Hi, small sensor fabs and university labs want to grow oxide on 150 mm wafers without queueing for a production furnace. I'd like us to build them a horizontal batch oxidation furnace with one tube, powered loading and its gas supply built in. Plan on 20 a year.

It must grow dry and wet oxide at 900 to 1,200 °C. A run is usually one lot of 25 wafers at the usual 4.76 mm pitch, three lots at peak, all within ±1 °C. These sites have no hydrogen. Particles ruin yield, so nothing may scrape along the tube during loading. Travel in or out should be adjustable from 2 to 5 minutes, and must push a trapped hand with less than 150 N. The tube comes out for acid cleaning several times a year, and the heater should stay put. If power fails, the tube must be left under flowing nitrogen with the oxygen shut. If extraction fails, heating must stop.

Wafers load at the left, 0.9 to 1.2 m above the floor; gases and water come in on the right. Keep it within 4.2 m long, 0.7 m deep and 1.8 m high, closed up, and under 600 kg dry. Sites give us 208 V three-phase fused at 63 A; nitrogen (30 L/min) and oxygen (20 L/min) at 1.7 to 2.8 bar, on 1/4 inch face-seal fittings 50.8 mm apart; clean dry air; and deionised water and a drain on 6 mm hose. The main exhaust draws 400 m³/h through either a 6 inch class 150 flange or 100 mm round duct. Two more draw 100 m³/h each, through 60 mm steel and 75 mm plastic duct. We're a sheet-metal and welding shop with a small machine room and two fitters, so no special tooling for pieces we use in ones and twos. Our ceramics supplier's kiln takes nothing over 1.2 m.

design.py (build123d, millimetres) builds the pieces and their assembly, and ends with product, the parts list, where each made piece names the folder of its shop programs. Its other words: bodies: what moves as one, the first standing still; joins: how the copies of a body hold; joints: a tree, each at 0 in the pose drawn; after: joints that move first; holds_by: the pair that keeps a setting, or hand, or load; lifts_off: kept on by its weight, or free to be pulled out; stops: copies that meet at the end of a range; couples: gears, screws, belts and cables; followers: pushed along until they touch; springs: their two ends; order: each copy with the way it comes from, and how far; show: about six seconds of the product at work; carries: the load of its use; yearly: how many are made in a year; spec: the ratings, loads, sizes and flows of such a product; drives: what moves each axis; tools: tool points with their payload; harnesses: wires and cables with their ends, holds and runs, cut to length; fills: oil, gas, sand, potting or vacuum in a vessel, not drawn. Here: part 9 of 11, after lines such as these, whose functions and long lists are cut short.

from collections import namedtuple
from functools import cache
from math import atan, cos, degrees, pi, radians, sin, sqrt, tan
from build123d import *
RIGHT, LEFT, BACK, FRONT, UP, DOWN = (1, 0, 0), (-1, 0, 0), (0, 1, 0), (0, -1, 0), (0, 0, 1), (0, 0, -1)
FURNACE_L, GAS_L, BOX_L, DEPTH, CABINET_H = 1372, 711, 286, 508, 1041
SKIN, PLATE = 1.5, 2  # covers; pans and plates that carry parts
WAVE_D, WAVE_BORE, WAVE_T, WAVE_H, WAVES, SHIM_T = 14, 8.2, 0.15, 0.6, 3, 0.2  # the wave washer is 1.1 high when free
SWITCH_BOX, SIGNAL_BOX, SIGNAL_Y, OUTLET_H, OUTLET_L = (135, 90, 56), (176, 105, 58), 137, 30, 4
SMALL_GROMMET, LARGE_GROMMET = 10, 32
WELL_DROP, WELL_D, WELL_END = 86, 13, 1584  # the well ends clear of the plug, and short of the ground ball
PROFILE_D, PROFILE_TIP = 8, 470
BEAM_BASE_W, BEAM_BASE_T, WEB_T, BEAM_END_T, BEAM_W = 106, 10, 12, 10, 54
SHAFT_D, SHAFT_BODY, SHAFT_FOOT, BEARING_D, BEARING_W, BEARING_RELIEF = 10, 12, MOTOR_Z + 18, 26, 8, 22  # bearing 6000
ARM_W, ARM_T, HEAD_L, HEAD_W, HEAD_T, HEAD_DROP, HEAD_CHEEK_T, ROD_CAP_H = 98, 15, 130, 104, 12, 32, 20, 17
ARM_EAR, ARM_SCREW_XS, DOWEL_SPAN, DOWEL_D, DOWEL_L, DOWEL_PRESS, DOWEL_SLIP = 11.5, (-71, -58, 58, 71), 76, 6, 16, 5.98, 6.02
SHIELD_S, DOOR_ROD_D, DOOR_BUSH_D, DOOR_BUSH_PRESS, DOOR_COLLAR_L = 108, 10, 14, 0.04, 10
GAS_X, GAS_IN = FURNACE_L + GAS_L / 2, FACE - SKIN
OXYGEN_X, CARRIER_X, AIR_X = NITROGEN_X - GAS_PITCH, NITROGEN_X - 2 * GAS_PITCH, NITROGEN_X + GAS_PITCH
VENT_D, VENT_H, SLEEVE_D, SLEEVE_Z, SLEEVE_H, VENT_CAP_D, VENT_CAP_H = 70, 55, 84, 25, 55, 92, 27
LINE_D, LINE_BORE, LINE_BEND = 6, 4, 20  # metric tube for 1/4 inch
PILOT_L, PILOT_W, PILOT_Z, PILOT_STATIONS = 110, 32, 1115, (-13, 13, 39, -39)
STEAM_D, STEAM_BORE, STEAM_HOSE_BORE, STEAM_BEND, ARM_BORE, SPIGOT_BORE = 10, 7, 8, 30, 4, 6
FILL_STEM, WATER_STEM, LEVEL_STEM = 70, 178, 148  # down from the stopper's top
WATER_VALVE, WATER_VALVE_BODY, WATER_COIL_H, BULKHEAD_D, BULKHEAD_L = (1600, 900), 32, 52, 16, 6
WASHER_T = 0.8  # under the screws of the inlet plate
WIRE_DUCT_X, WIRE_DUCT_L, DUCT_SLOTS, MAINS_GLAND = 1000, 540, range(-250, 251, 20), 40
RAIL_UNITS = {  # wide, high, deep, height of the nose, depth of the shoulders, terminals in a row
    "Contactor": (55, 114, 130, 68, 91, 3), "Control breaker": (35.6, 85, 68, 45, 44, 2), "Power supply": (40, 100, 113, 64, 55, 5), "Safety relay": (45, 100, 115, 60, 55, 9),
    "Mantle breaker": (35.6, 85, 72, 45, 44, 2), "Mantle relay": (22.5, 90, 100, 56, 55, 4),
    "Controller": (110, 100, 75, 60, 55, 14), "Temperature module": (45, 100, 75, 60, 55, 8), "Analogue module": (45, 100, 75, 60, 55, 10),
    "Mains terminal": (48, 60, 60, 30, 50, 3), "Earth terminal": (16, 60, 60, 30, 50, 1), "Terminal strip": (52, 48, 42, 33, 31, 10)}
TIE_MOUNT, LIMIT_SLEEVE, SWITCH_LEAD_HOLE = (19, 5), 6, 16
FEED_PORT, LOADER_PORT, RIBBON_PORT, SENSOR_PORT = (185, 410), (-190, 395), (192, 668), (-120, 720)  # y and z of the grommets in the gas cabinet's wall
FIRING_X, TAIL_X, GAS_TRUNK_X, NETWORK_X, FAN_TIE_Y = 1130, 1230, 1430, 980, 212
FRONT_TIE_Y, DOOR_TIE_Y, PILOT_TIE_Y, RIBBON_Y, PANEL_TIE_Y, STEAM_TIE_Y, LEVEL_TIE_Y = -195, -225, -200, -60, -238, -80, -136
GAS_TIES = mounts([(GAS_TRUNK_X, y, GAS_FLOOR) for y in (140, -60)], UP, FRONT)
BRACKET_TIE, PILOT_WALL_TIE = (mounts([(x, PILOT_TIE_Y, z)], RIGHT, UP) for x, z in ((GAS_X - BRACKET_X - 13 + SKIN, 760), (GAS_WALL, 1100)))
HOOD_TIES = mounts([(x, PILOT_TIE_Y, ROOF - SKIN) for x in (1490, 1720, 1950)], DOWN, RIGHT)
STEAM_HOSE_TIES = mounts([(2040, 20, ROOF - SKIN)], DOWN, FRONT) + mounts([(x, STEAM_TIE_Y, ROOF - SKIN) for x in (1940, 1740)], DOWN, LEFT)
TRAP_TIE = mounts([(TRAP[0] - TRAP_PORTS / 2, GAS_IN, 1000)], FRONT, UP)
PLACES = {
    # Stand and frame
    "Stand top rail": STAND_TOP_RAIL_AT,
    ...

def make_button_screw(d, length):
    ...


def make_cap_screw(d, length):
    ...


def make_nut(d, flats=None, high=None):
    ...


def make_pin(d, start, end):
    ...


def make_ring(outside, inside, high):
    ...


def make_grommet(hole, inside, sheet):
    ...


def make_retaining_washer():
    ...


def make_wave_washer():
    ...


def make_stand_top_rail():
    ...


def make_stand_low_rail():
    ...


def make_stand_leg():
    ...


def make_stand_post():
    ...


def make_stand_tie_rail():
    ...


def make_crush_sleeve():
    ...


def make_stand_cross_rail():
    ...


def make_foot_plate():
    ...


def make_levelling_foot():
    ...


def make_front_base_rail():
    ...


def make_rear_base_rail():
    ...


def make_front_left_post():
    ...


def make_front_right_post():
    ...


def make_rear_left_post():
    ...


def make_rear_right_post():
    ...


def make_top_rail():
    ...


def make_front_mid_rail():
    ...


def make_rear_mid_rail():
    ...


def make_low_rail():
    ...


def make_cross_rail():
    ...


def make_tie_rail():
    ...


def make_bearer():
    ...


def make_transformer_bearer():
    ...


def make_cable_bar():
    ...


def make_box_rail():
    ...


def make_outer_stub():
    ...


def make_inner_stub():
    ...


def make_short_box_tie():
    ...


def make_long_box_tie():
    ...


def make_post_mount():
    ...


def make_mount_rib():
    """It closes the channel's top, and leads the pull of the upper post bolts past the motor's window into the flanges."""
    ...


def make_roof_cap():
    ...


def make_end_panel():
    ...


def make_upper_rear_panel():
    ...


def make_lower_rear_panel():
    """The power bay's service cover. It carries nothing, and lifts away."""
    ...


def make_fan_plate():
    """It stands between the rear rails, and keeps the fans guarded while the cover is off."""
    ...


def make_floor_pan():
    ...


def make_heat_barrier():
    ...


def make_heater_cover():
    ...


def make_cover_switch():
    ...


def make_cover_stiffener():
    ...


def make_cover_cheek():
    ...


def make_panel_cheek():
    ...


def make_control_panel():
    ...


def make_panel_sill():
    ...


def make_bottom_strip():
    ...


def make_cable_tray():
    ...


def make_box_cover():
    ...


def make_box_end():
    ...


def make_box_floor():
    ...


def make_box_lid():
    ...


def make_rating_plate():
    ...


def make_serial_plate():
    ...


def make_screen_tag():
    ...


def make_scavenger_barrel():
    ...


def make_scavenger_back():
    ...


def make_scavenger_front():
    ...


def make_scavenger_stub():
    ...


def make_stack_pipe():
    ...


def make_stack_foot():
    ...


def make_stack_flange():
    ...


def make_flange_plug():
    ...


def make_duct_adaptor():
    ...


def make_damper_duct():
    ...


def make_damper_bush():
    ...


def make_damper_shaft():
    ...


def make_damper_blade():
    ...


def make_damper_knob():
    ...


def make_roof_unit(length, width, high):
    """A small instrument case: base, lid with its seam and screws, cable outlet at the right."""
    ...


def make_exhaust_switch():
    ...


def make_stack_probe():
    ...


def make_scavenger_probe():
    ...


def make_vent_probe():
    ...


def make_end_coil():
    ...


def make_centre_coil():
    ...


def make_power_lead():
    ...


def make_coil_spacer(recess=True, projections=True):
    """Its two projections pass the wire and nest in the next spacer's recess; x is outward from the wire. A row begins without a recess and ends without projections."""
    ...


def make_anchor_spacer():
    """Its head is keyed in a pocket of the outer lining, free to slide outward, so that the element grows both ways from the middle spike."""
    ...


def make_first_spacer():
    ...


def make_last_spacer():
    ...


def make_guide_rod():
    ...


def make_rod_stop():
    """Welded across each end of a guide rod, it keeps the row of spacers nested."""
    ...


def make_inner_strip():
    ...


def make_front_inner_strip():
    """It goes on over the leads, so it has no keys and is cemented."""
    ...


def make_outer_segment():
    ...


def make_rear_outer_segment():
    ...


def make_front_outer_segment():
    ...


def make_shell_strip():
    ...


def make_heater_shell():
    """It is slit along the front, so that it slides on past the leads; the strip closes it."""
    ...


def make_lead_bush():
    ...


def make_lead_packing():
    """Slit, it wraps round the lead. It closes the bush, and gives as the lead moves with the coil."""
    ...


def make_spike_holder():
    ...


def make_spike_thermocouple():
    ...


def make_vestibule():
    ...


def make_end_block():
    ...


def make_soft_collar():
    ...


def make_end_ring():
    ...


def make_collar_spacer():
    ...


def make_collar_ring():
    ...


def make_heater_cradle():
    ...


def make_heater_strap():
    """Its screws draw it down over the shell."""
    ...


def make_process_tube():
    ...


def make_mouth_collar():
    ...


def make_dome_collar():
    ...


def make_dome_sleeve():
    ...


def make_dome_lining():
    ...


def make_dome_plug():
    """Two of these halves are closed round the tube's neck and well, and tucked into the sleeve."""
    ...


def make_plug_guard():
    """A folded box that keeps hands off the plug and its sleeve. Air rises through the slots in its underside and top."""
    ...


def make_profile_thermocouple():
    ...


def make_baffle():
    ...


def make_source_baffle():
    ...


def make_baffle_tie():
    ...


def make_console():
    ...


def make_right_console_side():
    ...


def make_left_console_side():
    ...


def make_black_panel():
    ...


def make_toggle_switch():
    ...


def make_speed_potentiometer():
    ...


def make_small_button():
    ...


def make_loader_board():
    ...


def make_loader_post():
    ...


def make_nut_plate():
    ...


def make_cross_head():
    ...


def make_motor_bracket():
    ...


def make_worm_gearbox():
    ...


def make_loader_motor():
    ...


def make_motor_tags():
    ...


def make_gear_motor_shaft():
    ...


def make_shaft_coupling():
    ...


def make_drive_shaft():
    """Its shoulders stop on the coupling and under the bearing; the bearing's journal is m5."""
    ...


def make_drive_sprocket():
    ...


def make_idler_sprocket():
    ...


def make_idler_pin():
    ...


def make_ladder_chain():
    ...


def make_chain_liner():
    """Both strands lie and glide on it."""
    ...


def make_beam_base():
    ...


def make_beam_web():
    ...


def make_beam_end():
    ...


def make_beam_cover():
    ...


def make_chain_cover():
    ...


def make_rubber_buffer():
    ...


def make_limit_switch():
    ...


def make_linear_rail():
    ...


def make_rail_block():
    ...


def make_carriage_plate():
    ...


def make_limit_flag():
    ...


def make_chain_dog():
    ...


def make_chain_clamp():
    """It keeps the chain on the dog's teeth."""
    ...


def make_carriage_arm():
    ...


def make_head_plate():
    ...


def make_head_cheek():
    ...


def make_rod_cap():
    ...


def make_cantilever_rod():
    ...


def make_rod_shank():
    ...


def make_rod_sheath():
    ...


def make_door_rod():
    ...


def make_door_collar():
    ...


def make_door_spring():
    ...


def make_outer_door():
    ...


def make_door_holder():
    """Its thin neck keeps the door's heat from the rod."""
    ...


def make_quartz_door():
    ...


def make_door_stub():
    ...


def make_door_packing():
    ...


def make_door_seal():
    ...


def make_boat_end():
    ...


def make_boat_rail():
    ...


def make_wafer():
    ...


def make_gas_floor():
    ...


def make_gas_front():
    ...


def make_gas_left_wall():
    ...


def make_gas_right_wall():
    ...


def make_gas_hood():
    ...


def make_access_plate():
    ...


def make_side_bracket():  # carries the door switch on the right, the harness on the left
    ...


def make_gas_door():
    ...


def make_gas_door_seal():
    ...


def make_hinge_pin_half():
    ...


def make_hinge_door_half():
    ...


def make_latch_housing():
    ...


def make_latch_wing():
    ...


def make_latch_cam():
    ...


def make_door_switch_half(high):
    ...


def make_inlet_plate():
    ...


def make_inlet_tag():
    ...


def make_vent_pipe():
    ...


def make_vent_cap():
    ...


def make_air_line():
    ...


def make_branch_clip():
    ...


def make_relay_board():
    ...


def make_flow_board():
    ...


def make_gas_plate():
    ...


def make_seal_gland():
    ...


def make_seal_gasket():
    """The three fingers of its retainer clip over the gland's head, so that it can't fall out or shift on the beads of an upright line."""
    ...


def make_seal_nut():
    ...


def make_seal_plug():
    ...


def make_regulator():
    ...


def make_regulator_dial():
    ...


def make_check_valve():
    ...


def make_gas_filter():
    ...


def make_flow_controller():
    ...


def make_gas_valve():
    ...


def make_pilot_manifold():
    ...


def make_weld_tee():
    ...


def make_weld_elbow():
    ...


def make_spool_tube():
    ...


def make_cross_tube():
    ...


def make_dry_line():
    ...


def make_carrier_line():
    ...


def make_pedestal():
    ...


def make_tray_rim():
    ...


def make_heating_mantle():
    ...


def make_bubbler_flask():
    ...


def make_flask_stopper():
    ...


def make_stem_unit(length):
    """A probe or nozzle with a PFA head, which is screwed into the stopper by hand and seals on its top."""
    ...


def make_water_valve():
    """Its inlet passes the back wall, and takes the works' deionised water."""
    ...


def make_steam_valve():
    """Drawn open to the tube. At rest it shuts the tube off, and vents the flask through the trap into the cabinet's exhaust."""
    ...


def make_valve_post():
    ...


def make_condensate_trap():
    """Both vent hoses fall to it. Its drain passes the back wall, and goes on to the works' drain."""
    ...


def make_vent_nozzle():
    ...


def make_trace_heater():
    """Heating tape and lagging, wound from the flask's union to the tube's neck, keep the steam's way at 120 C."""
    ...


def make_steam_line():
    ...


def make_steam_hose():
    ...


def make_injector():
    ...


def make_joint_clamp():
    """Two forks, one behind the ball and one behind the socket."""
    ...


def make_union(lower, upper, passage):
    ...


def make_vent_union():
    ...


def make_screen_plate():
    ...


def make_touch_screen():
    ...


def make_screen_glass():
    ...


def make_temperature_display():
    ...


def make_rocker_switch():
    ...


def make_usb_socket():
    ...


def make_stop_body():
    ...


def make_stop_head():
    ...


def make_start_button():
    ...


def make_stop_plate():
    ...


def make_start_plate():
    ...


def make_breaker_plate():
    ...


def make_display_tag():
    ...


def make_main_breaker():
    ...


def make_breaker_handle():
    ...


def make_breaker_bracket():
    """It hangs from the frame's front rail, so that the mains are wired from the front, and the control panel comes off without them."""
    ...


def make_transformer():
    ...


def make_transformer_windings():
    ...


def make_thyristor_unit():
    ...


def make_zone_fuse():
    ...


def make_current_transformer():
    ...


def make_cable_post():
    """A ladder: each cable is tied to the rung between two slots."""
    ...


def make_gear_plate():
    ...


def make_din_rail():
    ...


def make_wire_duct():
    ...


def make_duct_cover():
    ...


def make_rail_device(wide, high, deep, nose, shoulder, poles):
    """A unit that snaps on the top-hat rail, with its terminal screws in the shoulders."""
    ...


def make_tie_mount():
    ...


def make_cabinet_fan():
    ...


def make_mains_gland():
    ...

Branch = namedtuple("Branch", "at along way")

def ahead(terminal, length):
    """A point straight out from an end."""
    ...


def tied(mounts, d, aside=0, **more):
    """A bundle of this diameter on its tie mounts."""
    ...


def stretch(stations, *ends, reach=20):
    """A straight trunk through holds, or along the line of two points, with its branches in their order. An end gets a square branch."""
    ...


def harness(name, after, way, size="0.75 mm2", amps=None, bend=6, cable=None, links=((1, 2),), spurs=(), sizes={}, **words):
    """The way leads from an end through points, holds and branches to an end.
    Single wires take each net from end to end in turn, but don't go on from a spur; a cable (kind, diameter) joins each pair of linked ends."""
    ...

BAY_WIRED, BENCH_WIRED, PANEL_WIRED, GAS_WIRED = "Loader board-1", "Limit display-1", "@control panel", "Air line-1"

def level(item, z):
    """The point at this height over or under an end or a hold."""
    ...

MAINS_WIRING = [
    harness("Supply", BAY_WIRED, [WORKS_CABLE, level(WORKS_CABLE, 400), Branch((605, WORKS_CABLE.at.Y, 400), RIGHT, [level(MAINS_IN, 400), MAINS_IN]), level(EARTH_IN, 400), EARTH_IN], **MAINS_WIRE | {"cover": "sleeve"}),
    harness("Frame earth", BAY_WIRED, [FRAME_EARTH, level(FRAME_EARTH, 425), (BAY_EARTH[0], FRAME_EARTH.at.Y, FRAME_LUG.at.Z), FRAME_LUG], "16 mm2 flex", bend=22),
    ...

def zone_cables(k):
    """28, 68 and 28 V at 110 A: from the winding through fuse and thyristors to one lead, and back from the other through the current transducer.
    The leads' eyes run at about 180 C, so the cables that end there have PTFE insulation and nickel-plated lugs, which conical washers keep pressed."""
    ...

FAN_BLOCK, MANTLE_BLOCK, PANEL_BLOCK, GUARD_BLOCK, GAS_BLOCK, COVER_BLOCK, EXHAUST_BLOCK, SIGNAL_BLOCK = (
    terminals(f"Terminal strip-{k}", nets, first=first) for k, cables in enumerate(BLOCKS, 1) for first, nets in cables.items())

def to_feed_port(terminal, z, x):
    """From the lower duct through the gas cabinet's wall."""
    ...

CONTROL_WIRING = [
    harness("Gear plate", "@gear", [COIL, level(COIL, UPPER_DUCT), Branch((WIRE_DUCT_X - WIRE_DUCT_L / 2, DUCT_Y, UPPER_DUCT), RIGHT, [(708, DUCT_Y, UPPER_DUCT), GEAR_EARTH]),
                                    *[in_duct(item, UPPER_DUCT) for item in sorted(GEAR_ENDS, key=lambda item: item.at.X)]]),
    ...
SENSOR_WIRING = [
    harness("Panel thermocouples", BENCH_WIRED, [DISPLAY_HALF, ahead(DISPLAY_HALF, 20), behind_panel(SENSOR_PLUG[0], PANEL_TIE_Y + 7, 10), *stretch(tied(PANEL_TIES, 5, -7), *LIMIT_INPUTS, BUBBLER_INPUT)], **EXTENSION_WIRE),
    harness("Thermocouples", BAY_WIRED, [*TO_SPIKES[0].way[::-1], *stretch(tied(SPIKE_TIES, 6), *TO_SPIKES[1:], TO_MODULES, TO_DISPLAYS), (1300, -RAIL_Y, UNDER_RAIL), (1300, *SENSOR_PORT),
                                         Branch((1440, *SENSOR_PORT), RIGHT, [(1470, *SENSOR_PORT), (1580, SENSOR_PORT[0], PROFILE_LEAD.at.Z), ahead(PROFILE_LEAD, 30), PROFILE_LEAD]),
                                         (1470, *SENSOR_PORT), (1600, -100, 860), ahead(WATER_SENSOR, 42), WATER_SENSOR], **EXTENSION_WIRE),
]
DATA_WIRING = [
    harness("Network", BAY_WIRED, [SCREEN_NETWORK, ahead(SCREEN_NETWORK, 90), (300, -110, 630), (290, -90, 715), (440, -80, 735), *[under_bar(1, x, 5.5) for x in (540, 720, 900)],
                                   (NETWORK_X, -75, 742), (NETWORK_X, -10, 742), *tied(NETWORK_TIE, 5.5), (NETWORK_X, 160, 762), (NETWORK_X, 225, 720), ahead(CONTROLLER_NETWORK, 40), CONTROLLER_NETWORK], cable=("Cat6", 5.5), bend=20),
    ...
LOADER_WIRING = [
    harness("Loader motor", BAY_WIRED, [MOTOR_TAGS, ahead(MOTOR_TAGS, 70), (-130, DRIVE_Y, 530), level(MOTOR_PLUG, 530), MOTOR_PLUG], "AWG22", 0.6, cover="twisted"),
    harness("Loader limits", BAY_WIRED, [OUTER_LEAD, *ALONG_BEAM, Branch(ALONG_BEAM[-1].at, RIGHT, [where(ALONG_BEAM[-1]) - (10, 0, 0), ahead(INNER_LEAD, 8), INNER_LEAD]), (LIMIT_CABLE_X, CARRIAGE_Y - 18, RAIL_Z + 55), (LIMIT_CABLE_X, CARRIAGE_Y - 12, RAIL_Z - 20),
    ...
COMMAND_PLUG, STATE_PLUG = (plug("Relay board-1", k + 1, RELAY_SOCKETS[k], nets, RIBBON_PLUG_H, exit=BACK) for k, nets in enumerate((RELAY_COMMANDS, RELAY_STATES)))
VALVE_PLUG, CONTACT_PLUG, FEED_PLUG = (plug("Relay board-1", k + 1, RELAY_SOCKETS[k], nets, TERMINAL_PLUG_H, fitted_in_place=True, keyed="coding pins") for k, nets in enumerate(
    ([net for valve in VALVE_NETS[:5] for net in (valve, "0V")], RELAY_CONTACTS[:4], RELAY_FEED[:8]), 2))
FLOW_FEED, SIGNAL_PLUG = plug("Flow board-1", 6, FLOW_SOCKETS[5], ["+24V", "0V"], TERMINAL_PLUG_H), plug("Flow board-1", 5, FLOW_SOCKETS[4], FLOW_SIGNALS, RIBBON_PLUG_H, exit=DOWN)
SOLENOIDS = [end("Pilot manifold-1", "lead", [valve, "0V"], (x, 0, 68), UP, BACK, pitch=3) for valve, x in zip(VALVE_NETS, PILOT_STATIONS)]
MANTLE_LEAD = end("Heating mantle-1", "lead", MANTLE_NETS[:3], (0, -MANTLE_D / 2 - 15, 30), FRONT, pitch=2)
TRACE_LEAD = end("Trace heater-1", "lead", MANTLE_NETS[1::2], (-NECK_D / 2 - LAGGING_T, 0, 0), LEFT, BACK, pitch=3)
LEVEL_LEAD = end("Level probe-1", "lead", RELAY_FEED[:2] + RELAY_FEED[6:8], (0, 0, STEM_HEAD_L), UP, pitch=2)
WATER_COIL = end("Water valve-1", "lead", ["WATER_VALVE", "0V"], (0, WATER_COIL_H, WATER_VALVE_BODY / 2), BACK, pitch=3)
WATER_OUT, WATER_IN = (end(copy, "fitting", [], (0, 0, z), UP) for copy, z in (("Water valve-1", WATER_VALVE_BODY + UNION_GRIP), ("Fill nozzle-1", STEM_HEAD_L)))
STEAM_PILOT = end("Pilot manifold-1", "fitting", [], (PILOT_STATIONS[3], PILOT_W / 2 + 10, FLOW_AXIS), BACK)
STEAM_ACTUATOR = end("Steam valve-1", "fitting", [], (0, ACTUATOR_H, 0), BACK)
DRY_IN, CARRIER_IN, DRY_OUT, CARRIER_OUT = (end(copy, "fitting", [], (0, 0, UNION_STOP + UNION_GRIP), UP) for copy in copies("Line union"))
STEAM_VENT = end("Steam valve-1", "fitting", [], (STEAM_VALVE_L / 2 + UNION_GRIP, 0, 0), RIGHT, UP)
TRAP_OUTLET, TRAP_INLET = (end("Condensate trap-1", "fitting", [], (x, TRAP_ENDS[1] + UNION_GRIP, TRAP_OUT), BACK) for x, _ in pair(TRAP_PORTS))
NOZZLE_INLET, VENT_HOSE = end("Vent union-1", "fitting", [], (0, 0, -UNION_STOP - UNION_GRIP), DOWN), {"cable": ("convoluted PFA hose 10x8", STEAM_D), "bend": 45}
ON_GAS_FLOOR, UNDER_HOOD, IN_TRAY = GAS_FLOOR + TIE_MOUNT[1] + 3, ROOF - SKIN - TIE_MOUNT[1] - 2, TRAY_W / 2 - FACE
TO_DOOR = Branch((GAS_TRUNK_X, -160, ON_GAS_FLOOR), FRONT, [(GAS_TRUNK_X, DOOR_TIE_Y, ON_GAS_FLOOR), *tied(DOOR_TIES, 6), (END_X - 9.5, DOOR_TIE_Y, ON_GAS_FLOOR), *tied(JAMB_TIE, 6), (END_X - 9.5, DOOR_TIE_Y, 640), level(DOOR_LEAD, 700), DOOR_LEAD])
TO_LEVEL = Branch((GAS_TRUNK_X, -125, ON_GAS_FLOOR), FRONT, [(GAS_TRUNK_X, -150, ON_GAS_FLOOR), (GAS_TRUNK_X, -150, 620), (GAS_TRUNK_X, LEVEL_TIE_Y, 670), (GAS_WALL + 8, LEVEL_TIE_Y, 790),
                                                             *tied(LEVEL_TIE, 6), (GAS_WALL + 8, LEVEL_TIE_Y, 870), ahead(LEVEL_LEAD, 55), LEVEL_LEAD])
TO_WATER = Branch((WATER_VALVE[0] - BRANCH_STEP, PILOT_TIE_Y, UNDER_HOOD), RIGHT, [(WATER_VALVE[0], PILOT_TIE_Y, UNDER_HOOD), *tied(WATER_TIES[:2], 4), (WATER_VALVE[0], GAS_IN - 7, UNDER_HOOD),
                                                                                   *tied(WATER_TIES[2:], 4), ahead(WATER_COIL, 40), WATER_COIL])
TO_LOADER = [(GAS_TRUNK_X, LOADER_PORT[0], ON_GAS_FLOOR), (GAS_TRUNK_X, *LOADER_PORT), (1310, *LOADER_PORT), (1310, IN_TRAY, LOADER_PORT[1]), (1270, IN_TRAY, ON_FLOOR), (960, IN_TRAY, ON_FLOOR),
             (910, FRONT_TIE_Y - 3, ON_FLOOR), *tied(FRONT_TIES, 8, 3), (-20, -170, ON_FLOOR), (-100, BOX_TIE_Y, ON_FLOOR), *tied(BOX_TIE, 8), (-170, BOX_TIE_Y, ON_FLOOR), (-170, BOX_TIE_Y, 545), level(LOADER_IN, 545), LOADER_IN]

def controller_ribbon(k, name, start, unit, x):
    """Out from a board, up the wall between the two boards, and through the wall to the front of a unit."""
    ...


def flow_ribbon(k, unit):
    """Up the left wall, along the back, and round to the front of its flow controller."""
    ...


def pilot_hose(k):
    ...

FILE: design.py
GAS_WIRING = [
    harness("Gas cabinet and loader", BAY_WIRED, [*to_feed_port(GAS_BLOCK, FEED_PORT[1] + 5, GAS_TRUNK_X), (GAS_TRUNK_X, FEED_PORT[0], ON_GAS_FLOOR), *stretch(tied(GAS_TIES, 6), FLOW_FEED, FEED_PLUG, reach=26), TO_LEVEL, TO_DOOR,
                                                  Branch(TO_DOOR.at, FRONT, [(GAS_TRUNK_X, CONTACT_PLUG.at.Y, ON_GAS_FLOOR), ahead(CONTACT_PLUG, 26), CONTACT_PLUG]), *TO_LOADER], "0.5 mm2", 0.8, spurs=[LEVEL_LEAD], cover="sleeve"),
    harness("Mantle", GAS_WIRED, [*to_feed_port(MANTLE_BLOCK, FEED_PORT[1] - 5, 1470), (1495, 0, 470), Branch((1495, 0, 520), UP, [ahead(MANTLE_LEAD, 60), MANTLE_LEAD]),
                                  (1495, 0, 620), ahead(TRACE_LEAD, 110), TRACE_LEAD], "0.75 mm2 silicone", spurs=[MANTLE_LEAD], cover="sleeve"),
    harness("Water", GAS_WIRED, [WATER_OUT, ahead(WATER_OUT, 130), level(WATER_IN, WATER_VALVE[1]), WATER_IN], cable=("PFA hose 6x4", 6), bend=45),
    harness("Dry gas", GAS_WIRED, [DRY_OUT, level(DRY_OUT, 1215), level(DRY_IN, 1215), DRY_IN], cable=("PFA hose 6x4", 6), bend=55),
    harness("Carrier gas", GAS_WIRED, [CARRIER_OUT, level(CARRIER_OUT, 935), level(CARRIER_IN, 935), CARRIER_IN], cable=("PFA hose 6x4", 6), bend=55),
    harness("Steam vent", GAS_WIRED, [STEAM_VENT, ahead(STEAM_VENT, 25), (1745, 60, 865), level(TRAP_INLET, 820), TRAP_INLET], **VENT_HOSE),
    harness("Trap vent", GAS_WIRED, [TRAP_OUTLET, level(TRAP_OUTLET, 850), *tied(TRAP_TIE, STEAM_D), (TRAP_OUTLET.at.X, GAS_IN - STEAM_D, 1060), level(NOZZLE_INLET, 1220), NOZZLE_INLET], **VENT_HOSE),
    harness("Pilot air 4", GAS_WIRED, [STEAM_PILOT, ahead(STEAM_PILOT, 28), (2055, 170, 1230), (2040, 90, 1335), *tied(STEAM_HOSE_TIES[:1], 4), (2020, -60, 1337), *tied(STEAM_HOSE_TIES[1:], 4), (1670, STEAM_TIE_Y, 1330),
                                       ahead(STEAM_ACTUATOR, 65), STEAM_ACTUATOR], cable=("PTFE hose 4x2.5", 4), bend=20),
    harness("Pilot valves", GAS_WIRED, [VALVE_PLUG, ahead(VALVE_PLUG, 26), (GAS_TRUNK_X, PILOT_TIE_Y, 640), (tied(BRACKET_TIE, 4)[0].at[0], PILOT_TIE_Y, 700), *tied(BRACKET_TIE, 4), (tied(BRACKET_TIE, 4)[0].at[0], PILOT_TIE_Y, 870),
                                        (FURNACE_L + 8.5, PILOT_TIE_Y, 950), *tied(PILOT_WALL_TIE, 4), (FURNACE_L + 8.5, PILOT_TIE_Y, 1290), (1430, PILOT_TIE_Y, UNDER_HOOD), *stretch(tied(HOOD_TIES, 4), TO_WATER),
                                        (AIR_X, PILOT_TIE_Y, UNDER_HOOD), (AIR_X, 100, UNDER_HOOD), *stretch([(AIR_X, 100, UNDER_HOOD), (AIR_X, 100, PILOT_Z)], *SOLENOIDS)], "0.34 mm2", 0.15, spurs=[WATER_COIL], cover="sleeve"),
    controller_ribbon(2, "Relay commands", COMMAND_PLUG, "Controller-1", 10), controller_ribbon(1, "Relay states", STATE_PLUG, "Controller-1", 35), controller_ribbon(0, "Flow signals", SIGNAL_PLUG, "Analogue module-1", 0),
    *[flow_ribbon(k, unit) for k, unit in enumerate(("Nitrogen", "Oxygen", "Carrier"))], *map(pilot_hose, range(3)),
]
HARNESSES = [*MAINS_WIRING, *[cable for k in range(3) for cable in zone_cables(k)], *CONTROL_WIRING, *SENSOR_WIRING, *DATA_WIRING, *LOADER_WIRING, *GAS_WIRING]


if __name__ == "__main__":
    assembly = Compound(children=[
        *[at * make_stand_top_rail() for at in PLACES["Stand top rail"]],  # Stand top rail
        *[at * make_stand_low_rail() for at in PLACES["Stand low rail"]],  # Stand low rail
        *[at * make_stand_leg() for at in PLACES["Stand leg"]],  # Stand leg
        *[at * make_stand_post() for at in PLACES["Stand post"]],  # Stand post
        *[at * make_stand_cross_rail() for at in PLACES["Stand cross rail"]],  # Stand cross rail
        *[at * make_stand_tie_rail() for at in PLACES["Stand tie rail"]],  # Stand tie rail
        *[at * make_crush_sleeve() for at in PLACES["Stand sleeve"]],  # Stand sleeve
        *[at * make_foot_plate() for at in PLACES["Foot plate"]],  # Foot plate
        *[at * make_nut(10, 17, 8) for at in PLACES["Weld nut"]],  # Weld nut
        *[at * make_levelling_foot() for at in PLACES["Levelling foot"]],  # Levelling foot
        *[at * make_front_base_rail() for at in PLACES["Front base rail"]],  # Front base rail
        *[at * make_rear_base_rail() for at in PLACES["Rear base rail"]],  # Rear base rail
        *[at * make_front_left_post() for at in PLACES["Front left post"]],  # Front left post
        *[at * make_front_right_post() for at in PLACES["Front right post"]],  # Front right post
        *[at * make_rear_left_post() for at in PLACES["Rear left post"]],  # Rear left post
        *[at * make_rear_right_post() for at in PLACES["Rear right post"]],  # Rear right post
        *[at * make_top_rail() for at in PLACES["Top rail"]],  # Top rail
        *[at * make_front_mid_rail() for at in PLACES["Front mid rail"]],  # Front mid rail
        *[at * make_rear_mid_rail() for at in PLACES["Rear mid rail"]],  # Rear mid rail
        *[at * make_low_rail() for at in PLACES["Low rail"]],  # Low rail
        *[at * make_cross_rail() for at in PLACES["Cross rail"]],  # Cross rail
        *[at * make_tie_rail() for at in PLACES["Tie rail"]],  # Tie rail
        *[at * make_bearer() for at in PLACES["Bearer"]],  # Bearer
        *[at * make_transformer_bearer() for at in PLACES["Transformer bearer"]],  # Transformer bearer
        *[at * make_crush_sleeve() for at in PLACES["Frame sleeve"]],  # Frame sleeve
        *[at * make_cable_bar() for at in PLACES["Cable bar"]],  # Cable bar
        *[at * make_box_rail() for at in PLACES["Box rail"]],  # Box rail
        *[at * make_outer_stub() for at in PLACES["Outer stub"]],  # Outer stub
        *[at * make_inner_stub() for at in PLACES["Inner stub"]],  # Inner stub
        *[at * make_short_box_tie() for at in PLACES["Short box tie"]],  # Short box tie
        *[at * make_long_box_tie() for at in PLACES["Long box tie"]],  # Long box tie
        *[at * make_post_mount() for at in PLACES["Post mount"]],  # Post mount
        *[at * make_mount_rib() for at in PLACES["Mount rib"]],  # Mount rib
        *[at * make_roof_cap() for at in PLACES["Roof cap"]],  # Roof cap
        *[at * make_end_panel() for at in PLACES["End panel"]],  # End panel
        *[at * make_upper_rear_panel() for at in PLACES["Upper rear panel"]],  # Upper rear panel
        *[at * make_lower_rear_panel() for at in PLACES["Lower rear panel"]],  # Lower rear panel
        *[at * make_floor_pan() for at in PLACES["Floor pan"]],  # Floor pan
        *[at * make_heat_barrier() for at in PLACES["Heat barrier"]],  # Heat barrier
        *[at * make_heater_cover() for at in PLACES["Heater cover"]],  # Heater cover
        *[at * make_cover_switch() for at in PLACES["Cover switch"]],  # Cover switch
        *[at * make_cover_stiffener() for at in PLACES["Cover stiffener"]],  # Cover stiffener
        *[at * make_cover_cheek() for at in PLACES["Cover cheek"]],  # Cover cheek
        *[at * make_panel_cheek() for at in PLACES["Panel cheek"]],  # Panel cheek
        *[at * make_control_panel() for at in PLACES["Control panel"]],  # Control panel
        *[at * make_panel_sill() for at in PLACES["Panel sill"]],  # Panel sill
        *[at * make_bottom_strip() for at in PLACES["Bottom strip"]],  # Bottom strip
        *[at * make_cable_tray() for at in PLACES["Cable tray"]],  # Cable tray
        *[at * make_box_cover() for at in PLACES["Box cover"]],  # Box cover
        *[at * make_box_end() for at in PLACES["Box end"]],  # Box end
        *[at * make_box_floor() for at in PLACES["Box floor"]],  # Box floor
        *[at * make_box_lid() for at in PLACES["Box lid"]],  # Box lid
        *[at * make_rating_plate() for at in PLACES["Rating plate"]],  # Rating plate
        *[at * make_serial_plate() for at in PLACES["Serial plate"]],  # Serial plate
        *[at * make_screen_tag() for at in PLACES["Screen tag"]],  # Screen tag
        *[at * make_scavenger_barrel() for at in PLACES["Scavenger barrel"]],  # Scavenger barrel
        *[at * make_scavenger_back() for at in PLACES["Scavenger back"]],  # Scavenger back
        *[at * make_scavenger_front() for at in PLACES["Scavenger front"]],  # Scavenger front
        *[at * make_scavenger_stub() for at in PLACES["Scavenger stub"]],  # Scavenger stub
        *[at * make_stack_pipe() for at in PLACES["Stack pipe"]],  # Stack pipe
        *[at * make_stack_foot() for at in PLACES["Stack foot"]],  # Stack foot
        *[at * make_stack_flange() for at in PLACES["Stack flange"]],  # Stack flange
        *[at * make_flange_plug() for at in PLACES["Flange plug"]],  # Flange plug
        *[at * make_duct_adaptor() for at in PLACES["Duct adaptor"]],  # Duct adaptor
        *[at * make_damper_duct() for at in PLACES["Damper duct"]],  # Damper duct
        *[at * make_damper_bush() for at in PLACES["Damper bush"]],  # Damper bush
        *[at * make_damper_shaft() for at in PLACES["Damper shaft"]],  # Damper shaft
        *[at * make_retaining_washer() for at in PLACES["Damper clip"]],  # Damper clip
        *[at * make_damper_blade() for at in PLACES["Damper blade"]],  # Damper blade
        *[at * make_damper_knob() for at in PLACES["Damper knob"]],  # Damper knob
        *[at * make_wave_washer() for at in PLACES["Wave washer"]],  # Wave washer
        *[at * make_ring(WAVE_D, WAVE_BORE, SHIM_T) for at in PLACES["Knob shim"]],  # Knob shim
        *[at * make_exhaust_switch() for at in PLACES["Exhaust switch"]],  # Exhaust switch
        *[at * make_stack_probe() for at in PLACES["Stack probe"]],  # Stack probe
        *[at * make_scavenger_probe() for at in PLACES["Scavenger probe"]],  # Scavenger probe
        *[at * make_vent_probe() for at in PLACES["Vent probe"]],  # Vent probe
        *[at * make_roof_unit(*SIGNAL_BOX) for at in PLACES["Signal box"]],  # Signal box
        *[at * make_grommet(SMALL_GROMMET, 5, SKIN) for at in PLACES["Roof grommet"]],  # Roof grommet
        *[at * make_end_coil() for at in PLACES["End coil"]],  # End coil
        *[at * make_centre_coil() for at in PLACES["Centre coil"]],  # Centre coil
        *[at * make_power_lead() for at in PLACES["Power lead"]],  # Power lead
        *[at * make_first_spacer() for at in PLACES["First spacer"]],  # First spacer
        *[at * make_coil_spacer() for at in PLACES["Coil spacer"]],  # Coil spacer
        *[at * make_anchor_spacer() for at in PLACES["Anchor spacer"]],  # Anchor spacer
        *[at * make_last_spacer() for at in PLACES["Last spacer"]],  # Last spacer
        *[at * make_guide_rod() for at in PLACES["Guide rod"]],  # Guide rod
        *[at * make_rod_stop() for at in PLACES["Rod stop"]],  # Rod stop
        *[at * make_front_inner_strip() for at in PLACES["Front inner strip"]],  # Front inner strip
        *[at * make_inner_strip() for at in PLACES["Inner strip"]],  # Inner strip
        *[at * make_front_outer_segment() for at in PLACES["Front outer segment"]],  # Front outer segment
        *[at * make_outer_segment() for at in PLACES["Outer segment"]],  # Outer segment
        *[at * make_rear_outer_segment() for at in PLACES["Rear outer segment"]],  # Rear outer segment
        *[at * make_heater_shell() for at in PLACES["Heater shell"]],  # Heater shell
        *[at * make_shell_strip() for at in PLACES["Shell strip"]],  # Shell strip
        *[at * make_lead_bush() for at in PLACES["Lead bush"]],  # Lead bush
        *[at * make_lead_packing() for at in PLACES["Lead packing"]],  # Lead packing
        *[at * make_spike_holder() for at in PLACES["Spike holder"]],  # Spike holder
        *[at * make_spike_thermocouple() for at in PLACES["Spike thermocouple"]],  # Spike thermocouple
        *[at * make_vestibule() for at in PLACES["Vestibule"]],  # Vestibule
        *[at * make_end_block() for at in PLACES["End block"]],  # End block
        *[at * make_end_ring() for at in PLACES["End ring"]],  # End ring
        *[at * make_soft_collar() for at in PLACES["Soft collar"]],  # Soft collar
        *[at * make_collar_spacer() for at in PLACES["Collar spacer"]],  # Collar spacer
        *[at * make_collar_ring() for at in PLACES["Collar ring"]],  # Collar ring
        *[at * make_heater_cradle() for at in PLACES["Heater cradle"]],  # Heater cradle
        *[at * make_heater_strap() for at in PLACES["Heater strap"]],  # Heater strap

        *[at * make_pin(DOWEL_D, 0, DOWEL_L) for at in PLACES["Shell pin"]],  # Shell pin
        *[at * make_grommet(LARGE_GROMMET, 25, PLATE) for at in PLACES["Barrier grommet"]],  # Barrier grommet
        *[at * make_process_tube() for at in PLACES["Process tube"]],  # Process tube
        *[at * make_mouth_collar() for at in PLACES["Mouth collar"]],  # Mouth collar
        *[at * make_dome_collar() for at in PLACES["Dome collar"]],  # Dome collar
        *[at * make_dome_sleeve() for at in PLACES["Dome sleeve"]],  # Dome sleeve
        *[at * make_dome_lining() for at in PLACES["Dome lining"]],  # Dome lining
        *[at * make_dome_plug() for at in PLACES["Dome plug"]],  # Dome plug
        *[at * make_plug_guard() for at in PLACES["Plug guard"]],  # Plug guard
        *[at * make_profile_thermocouple() for at in PLACES["Profile thermocouple"]],  # Profile thermocouple
        *[at * make_union(WELL_D, PROFILE_D, PROFILE_D) for at in PLACES["Well fitting"]],  # Well fitting
        *[at * make_baffle() for at in PLACES["Baffle"]],  # Baffle
        *[at * make_source_baffle() for at in PLACES["Source baffle"]],  # Source baffle
        *[at * make_baffle_tie() for at in PLACES["Baffle tie"]],  # Baffle tie
        *[at * make_console() for at in PLACES["Console"]],  # Console
        *[at * make_left_console_side() for at in PLACES["Left console side"]],  # Left console side
        *[at * make_right_console_side() for at in PLACES["Right console side"]],  # Right console side
        *[at * make_black_panel() for at in PLACES["Black panel"]],  # Black panel
        *[at * make_toggle_switch() for at in PLACES["Toggle switch"]],  # Toggle switch
        *[at * make_speed_potentiometer() for at in PLACES["Speed potentiometer"]],  # Speed potentiometer
        *[at * make_small_button() for at in PLACES["In button"]],  # In button
        *[at * make_small_button() for at in PLACES["Out button"]],  # Out button
        *[at * make_small_button() for at in PLACES["Loader lamp"]],  # Loader lamp
        *[at * make_nut(12, 15, 3) for at in PLACES["Panel nut M12"]],  # Panel nut M12
        *[at * make_nut(16, 19, 3) for at in PLACES["Panel nut M16"]],  # Panel nut M16
        *[at * make_grommet(SMALL_GROMMET, LIMIT_SLEEVE, PLATE) for at in PLACES["Console grommet"]],  # Console grommet
        *[at * make_loader_board() for at in PLACES["Loader board"]],  # Loader board
        *[at * make_loader_post() for at in PLACES["Loader post"]],  # Loader post
        *[at * make_nut_plate() for at in PLACES["Nut plate"]],  # Nut plate
        *[at * make_cross_head() for at in PLACES["Cross head"]],  # Cross head
        *[at * make_motor_bracket() for at in PLACES["Motor bracket"]],  # Motor bracket
        *[at * make_worm_gearbox() for at in PLACES["Worm gearbox"]],  # Worm gearbox
        *[at * make_loader_motor() for at in PLACES["Loader motor"]],  # Loader motor
        *[at * make_motor_tags() for at in PLACES["Motor tags"]],  # Motor tags
        *[at * make_gear_motor_shaft() for at in PLACES["Gear motor shaft"]],  # Gear motor shaft
        *[at * make_shaft_coupling() for at in PLACES["Shaft coupling"]],  # Shaft coupling
        *[at * make_drive_shaft() for at in PLACES["Drive shaft"]],  # Drive shaft
        *[at * make_ring(BEARING_D, 16, BEARING_W) for at in PLACES["Bearing outer ring"]],  # Bearing outer ring
        *[at * make_ring(15.9, SHAFT_D, BEARING_W) for at in PLACES["Bearing inner ring"]],  # Bearing inner ring
        *[at * make_drive_sprocket() for at in PLACES["Drive sprocket"]],  # Drive sprocket
        *[at * make_idler_sprocket() for at in PLACES["Idler sprocket"]],  # Idler sprocket
        *[at * make_idler_pin() for at in PLACES["Idler pin"]],  # Idler pin
        *[at * make_ladder_chain() for at in PLACES["Ladder chain"]],  # Ladder chain
        *[at * make_chain_liner() for at in PLACES["Chain liner"]],  # Chain liner
        *[at * make_beam_base() for at in PLACES["Beam base"]],  # Beam base
        *[at * make_ring(SMALL_GROMMET + 0.2, LIMIT_SLEEVE, BEAM_BASE_T) for at in PLACES["Beam grommet"]],  # Beam grommet
        *[at * make_beam_web() for at in PLACES["Beam web"]],  # Beam web
        *[at * make_beam_end() for at in PLACES["Beam end"]],  # Beam end
        *[at * make_beam_cover() for at in PLACES["Beam cover"]],  # Beam cover
        *[at * make_chain_cover() for at in PLACES["Chain cover"]],  # Chain cover
        *[at * make_rubber_buffer() for at in PLACES["Rubber buffer"]],  # Rubber buffer
        *[at * make_limit_switch() for at in PLACES["Limit switch"]],  # Limit switch
        *[at * make_linear_rail() for at in PLACES["Linear rail"]],  # Linear rail
        *[at * make_rail_block() for at in PLACES["Rail block"]],  # Rail block
        *[at * make_carriage_plate() for at in PLACES["Carriage plate"]],  # Carriage plate
        *[at * make_limit_flag() for at in PLACES["Limit flag"]],  # Limit flag
        *[at * make_chain_dog() for at in PLACES["Chain dog"]],  # Chain dog
        *[at * make_chain_clamp() for at in PLACES["Chain clamp"]],  # Chain clamp
        *[at * make_carriage_arm() for at in PLACES["Carriage arm"]],  # Carriage arm
        *[at * make_pin(DOWEL_D, 0, DOWEL_L) for at in PLACES["Arm dowel"]],  # Arm dowel
        *[at * make_pin(8, -50, 0) for at in PLACES["Head stud"]],  # Head stud
        *[at * make_head_plate() for at in PLACES["Head plate"]],  # Head plate
        *[at * make_head_cheek() for at in PLACES["Head cheek"]],  # Head cheek
        *[at * make_rod_cap() for at in PLACES["Rod cap"]],  # Rod cap
        *[at * make_cantilever_rod() for at in PLACES["Cantilever rod"]],  # Cantilever rod
        *[at * make_rod_shank() for at in PLACES["Rod shank"]],  # Rod shank
        *[at * make_rod_sheath() for at in PLACES["Rod sheath"]],  # Rod sheath
        *[at * make_ring(DOOR_BUSH_D + DOOR_BUSH_PRESS, DOOR_ROD_D + 0.06, HEAD_CHEEK_T) for at in PLACES["Door bush"]],  # Door bush
        *[at * make_door_rod() for at in PLACES["Door rod"]],  # Door rod
        *[at * make_door_collar() for at in PLACES["Door collar"]],  # Door collar
        *[at * make_door_spring() for at in PLACES["Door spring"]],  # Door spring
        *[at * make_outer_door() for at in PLACES["Outer door"]],  # Outer door
        *[at * make_door_holder() for at in PLACES["Door holder"]],  # Door holder
        *[at * make_pin(4, 0, 24) for at in PLACES["Door pin"]],  # Door pin
        *[at * make_quartz_door() for at in PLACES["Quartz door"]],  # Quartz door
        *[at * make_door_stub() for at in PLACES["Door stub"]],  # Door stub
        *[at * make_door_packing() for at in PLACES["Door packing"]],  # Door packing
        *[at * make_door_seal() for at in PLACES["Door seal"]],  # Door seal
        *[at * make_boat_end() for at in PLACES["Boat end"]],  # Boat end
        *[at * make_boat_rail() for at in PLACES["Boat rail"]],  # Boat rail
        *[at * make_wafer() for at in PLACES["Wafer"]],  # Wafer
        *[at * make_gas_floor() for at in PLACES["Gas floor"]],  # Gas floor
        *[at * make_gas_front() for at in PLACES["Gas front"]],  # Gas front
        *[at * make_gas_left_wall() for at in PLACES["Gas left wall"]],  # Gas left wall
        *[at * make_gas_right_wall() for at in PLACES["Gas right wall"]],  # Gas right wall
        *[at * make_gas_hood() for at in PLACES["Gas hood"]],  # Gas hood
        *[at * make_access_plate() for at in PLACES["Access plate"]],  # Access plate
        *[at * make_side_bracket() for at in PLACES["Side bracket"]],  # Side bracket
        *[at * make_gas_door() for at in PLACES["Gas door"]],  # Gas door
        *[at * make_gas_door_seal() for at in PLACES["Gas door seal"]],  # Gas door seal
        *[at * make_hinge_pin_half() for at in PLACES["Hinge pin half"]],  # Hinge pin half
        *[at * make_hinge_door_half() for at in PLACES["Hinge door half"]],  # Hinge door half
        *[at * make_latch_housing() for at in PLACES["Latch housing"]],  # Latch housing
        *[at * make_latch_wing() for at in PLACES["Latch wing"]],  # Latch wing
        *[at * make_latch_cam() for at in PLACES["Latch cam"]],  # Latch cam
        *[at * make_nut(19, 24, 4) for at in PLACES["Latch nut"]],  # Latch nut
        *[at * make_door_switch_half(26) for at in PLACES["Door switch"]],  # Door switch
        *[at * make_door_switch_half(13) for at in PLACES["Door magnet"]],  # Door magnet
        *[at * make_inlet_plate() for at in PLACES["Inlet plate"]],  # Inlet plate
        *[at * make_inlet_tag() for at in PLACES["Inlet tag"]],  # Inlet tag
        *[at * make_vent_pipe() for at in PLACES["Vent pipe"]],  # Vent pipe
        *[at * make_ring(SLEEVE_D, VENT_D - 2, SLEEVE_H) for at in PLACES["Vent sleeve"]],  # Vent sleeve
        *[at * make_vent_cap() for at in PLACES["Vent cap"]],  # Vent cap
        *[at * make_air_line() for at in PLACES["Air line"]],  # Air line
        *[at * make_grommet(LARGE_GROMMET, 25, SKIN) for at in PLACES["Wall grommet"]],  # Wall grommet
        *[at * make_grommet(SMALL_GROMMET, LINE_D, SKIN) for at in PLACES["Hose grommet"]],  # Hose grommet
        *[at * make_relay_board() for at in PLACES["Relay board"]],  # Relay board
        *[at * make_flow_board() for at in PLACES["Flow board"]],  # Flow board
        *[at * make_gas_plate() for at in PLACES["Gas plate"]],  # Gas plate
        *[at * make_regulator() for at in PLACES["Regulator"]],  # Regulator
        *[at * make_regulator_dial() for at in PLACES["Regulator dial"]],  # Regulator dial
        *[at * make_check_valve() for at in PLACES["Check valve"]],  # Check valve
        *[at * make_gas_filter() for at in PLACES["Gas filter"]],  # Gas filter
        *[at * make_flow_controller() for at in PLACES["Nitrogen controller"]],  # Nitrogen controller
        *[at * make_flow_controller() for at in PLACES["Oxygen controller"]],  # Oxygen controller
        *[at * make_flow_controller() for at in PLACES["Carrier controller"]],  # Carrier controller
        *[at * make_gas_valve() for at in PLACES["Purge valve"]],  # Purge valve
        *[at * make_gas_valve() for at in PLACES["Gas valve"]],  # Gas valve
        *[at * make_pilot_manifold() for at in PLACES["Pilot manifold"]],  # Pilot manifold
        *[at * make_seal_gland() for at in PLACES["Seal gland"]],  # Seal gland
        *[at * make_seal_nut() for at in PLACES["Seal nut"]],  # Seal nut
        *[at * make_seal_gasket() for at in PLACES["Seal gasket"]],  # Seal gasket
        *[at * make_seal_plug() for at in PLACES["Seal plug"]],  # Seal plug
        *[at * make_weld_tee() for at in PLACES["Weld tee"]],  # Weld tee
        *[at * make_weld_elbow() for at in PLACES["Weld elbow"]],  # Weld elbow
        *[at * make_spool_tube() for at in PLACES["Spool tube"]],  # Spool tube
        *[at * make_cross_tube() for at in PLACES["Cross tube"]],  # Cross tube
        *[at * make_branch_clip() for at in PLACES["Branch clip"]],  # Branch clip
        *[at * make_dry_line() for at in PLACES["Dry line"]],  # Dry line
        *[at * make_carrier_line() for at in PLACES["Carrier line"]],  # Carrier line
        *[at * make_pedestal() for at in PLACES["Pedestal"]],  # Pedestal
        *[at * make_tray_rim() for at in PLACES["Tray rim"]],  # Tray rim
        *[at * make_crush_sleeve() for at in PLACES["Mantle post"]],  # Mantle post
        *[at * make_heating_mantle() for at in PLACES["Heating mantle"]],  # Heating mantle
        *[at * make_bubbler_flask() for at in PLACES["Bubbler flask"]],  # Bubbler flask
        *[at * make_flask_stopper() for at in PLACES["Flask stopper"]],  # Flask stopper
        *[at * make_stem_unit(FILL_STEM) for at in PLACES["Fill nozzle"]],  # Fill nozzle
        *[at * make_stem_unit(LEVEL_STEM) for at in PLACES["Level probe"]],  # Level probe
        *[at * make_stem_unit(WATER_STEM) for at in PLACES["Water thermocouple"]],  # Water thermocouple
        *[at * make_water_valve() for at in PLACES["Water valve"]],  # Water valve
        *[at * make_steam_line() for at in PLACES["Steam line"]],  # Steam line
        *[at * make_steam_hose() for at in PLACES["Steam hose"]],  # Steam hose
        *[at * make_injector() for at in PLACES["Injector"]],  # Injector
        *[at * make_joint_clamp() for at in PLACES["Joint clamp"]],  # Joint clamp
        *[at * make_union(LINE_D, LINE_D, LINE_D) for at in PLACES["Line union"]],  # Line union
        *[at * make_union(STEAM_D, STEAM_D, STEAM_D) for at in PLACES["Steam union"]],  # Steam union
        *[at * make_vent_union() for at in PLACES["Vent union"]],  # Vent union
        *[at * make_steam_valve() for at in PLACES["Steam valve"]],  # Steam valve
        *[at * make_valve_post() for at in PLACES["Valve post"]],  # Valve post
        *[at * make_condensate_trap() for at in PLACES["Condensate trap"]],  # Condensate trap
        *[at * make_vent_nozzle() for at in PLACES["Vent nozzle"]],  # Vent nozzle
        *[at * make_trace_heater() for at in PLACES["Trace heater"]],  # Trace heater
        *[at * make_screen_plate() for at in PLACES["Screen plate"]],  # Screen plate
        *[at * make_touch_screen() for at in PLACES["Touch screen"]],  # Touch screen
        *[at * make_screen_glass() for at in PLACES["Screen glass"]],  # Screen glass
        *[at * make_rocker_switch() for at in PLACES["Rocker switch"]],  # Rocker switch
        *[at * make_usb_socket() for at in PLACES["USB socket"]],  # USB socket
        *[at * make_temperature_display() for at in PLACES["Bubbler display"]],  # Bubbler display
        *[at * make_temperature_display() for at in PLACES["Limit display"]],  # Limit display
        *[at * make_display_tag() for at in PLACES["Display tag"]],  # Display tag
        *[at * make_stop_plate() for at in PLACES["Stop plate"]],  # Stop plate
        *[at * make_start_plate() for at in PLACES["Start plate"]],  # Start plate
        *[at * make_breaker_plate() for at in PLACES["Breaker plate"]],  # Breaker plate
        *[at * make_stop_body() for at in PLACES["Stop body"]],  # Stop body
        *[at * make_stop_head() for at in PLACES["Stop head"]],  # Stop head
        *[at * make_start_button() for at in PLACES["Start button"]],  # Start button
        *[at * make_nut(22, 27, 6) for at in PLACES["Panel nut M22"]],  # Panel nut M22
        *[at * make_main_breaker() for at in PLACES["Main breaker"]],  # Main breaker
        *[at * make_breaker_handle() for at in PLACES["Breaker handle"]],  # Breaker handle
        *[at * make_breaker_bracket() for at in PLACES["Breaker bracket"]],  # Breaker bracket
        *[at * make_transformer() for at in PLACES["Transformer"]],  # Transformer
        *[at * make_transformer_windings() for at in PLACES["Transformer windings"]],  # Transformer windings
        *[at * make_thyristor_unit() for at in PLACES["Thyristor unit"]],  # Thyristor unit
        *[at * make_zone_fuse() for at in PLACES["Zone fuse"]],  # Zone fuse
        *[at * make_current_transformer() for at in PLACES["Current transformer"]],  # Current transformer
        *[at * make_cable_post() for at in PLACES["Cable post"]],  # Cable post
        *[at * make_gear_plate() for at in PLACES["Gear plate"]],  # Gear plate
        *[at * make_din_rail() for at in PLACES["DIN rail"]],  # DIN rail
        *[at * make_wire_duct() for at in PLACES["Wire duct"]],  # Wire duct
        *[at * make_duct_cover() for at in PLACES["Duct cover"]],  # Duct cover
        *[at * make_tie_mount() for at in PLACES["Tie mount"]],  # Tie mount
        *[at * make_fan_plate() for at in PLACES["Fan plate"]],  # Fan plate
        *[at * make_rail_device(*RAIL_UNITS["Contactor"]) for at in PLACES["Contactor"]],  # Contactor
        *[at * make_rail_device(*RAIL_UNITS["Control breaker"]) for at in PLACES["Control breaker"]],  # Control breaker
        *[at * make_rail_device(*RAIL_UNITS["Mantle breaker"]) for at in PLACES["Mantle breaker"]],  # Mantle breaker
        *[at * make_rail_device(*RAIL_UNITS["Mantle relay"]) for at in PLACES["Mantle relay"]],  # Mantle relay
        *[at * make_rail_device(*RAIL_UNITS["Power supply"]) for at in PLACES["Power supply"]],  # Power supply
        *[at * make_rail_device(*RAIL_UNITS["Safety relay"]) for at in PLACES["Safety relay"]],  # Safety relay
        *[at * make_rail_device(*RAIL_UNITS["Controller"]) for at in PLACES["Controller"]],  # Controller
        *[at * make_rail_device(*RAIL_UNITS["Temperature module"]) for at in PLACES["Temperature module"]],  # Temperature module
        *[at * make_rail_device(*RAIL_UNITS["Analogue module"]) for at in PLACES["Analogue module"]],  # Analogue module
        *[at * make_rail_device(*RAIL_UNITS["Mains terminal"]) for at in PLACES["Mains terminal"]],  # Mains terminal
        *[at * make_rail_device(*RAIL_UNITS["Earth terminal"]) for at in PLACES["Earth terminal"]],  # Earth terminal
        *[at * make_rail_device(*RAIL_UNITS["Terminal strip"]) for at in PLACES["Terminal strip"]],  # Terminal strip
        *[at * make_cabinet_fan() for at in PLACES["Cabinet fan"]],  # Cabinet fan
        *[at * make_mains_gland() for at in PLACES["Mains gland"]],  # Mains gland
        *[at * make_nut(MAINS_GLAND, 48, 7) for at in PLACES["Gland nut"]],  # Gland nut
        *[at * make_button_screw(3, 6) for at in PLACES["Button screw M3x6"]],  # Button screw M3x6
        *[at * make_button_screw(3, 10) for at in PLACES["Button screw M3x10"]],  # Button screw M3x10
        *[at * make_button_screw(3, 16) for at in PLACES["Button screw M3x16"]],  # Button screw M3x16
        *[at * make_button_screw(4, 8) for at in PLACES["Button screw M4x8"]],  # Button screw M4x8
        *[at * make_button_screw(4, 10) for at in PLACES["Button screw M4x10"]],  # Button screw M4x10
        *[at * make_ring(9, 4.3, WASHER_T) for at in PLACES["Washer M4"]],  # Washer M4
        *[at * make_button_screw(5, 8) for at in PLACES["Button screw M5x8"]],  # Button screw M5x8
        *[at * make_button_screw(5, 10) for at in PLACES["Button screw M5x10"]],  # Button screw M5x10
        *[at * make_button_screw(5, 20) for at in PLACES["Button screw M5x20"]],  # Button screw M5x20
        *[at * make_button_screw(6, 16) for at in PLACES["Button screw M6x16"]],  # Button screw M6x16
        *[at * make_button_screw(6, 20) for at in PLACES["Button screw M6x20"]],  # Button screw M6x20
        *[at * make_cap_screw(4, 25) for at in PLACES["Cap screw M4x25"]],  # Cap screw M4x25
        *[at * make_cap_screw(5, 10) for at in PLACES["Cap screw M5x10"]],  # Cap screw M5x10
        *[at * make_cap_screw(5, 16) for at in PLACES["Cap screw M5x16"]],  # Cap screw M5x16
        *[at * make_cap_screw(5, 20) for at in PLACES["Cap screw M5x20"]],  # Cap screw M5x20
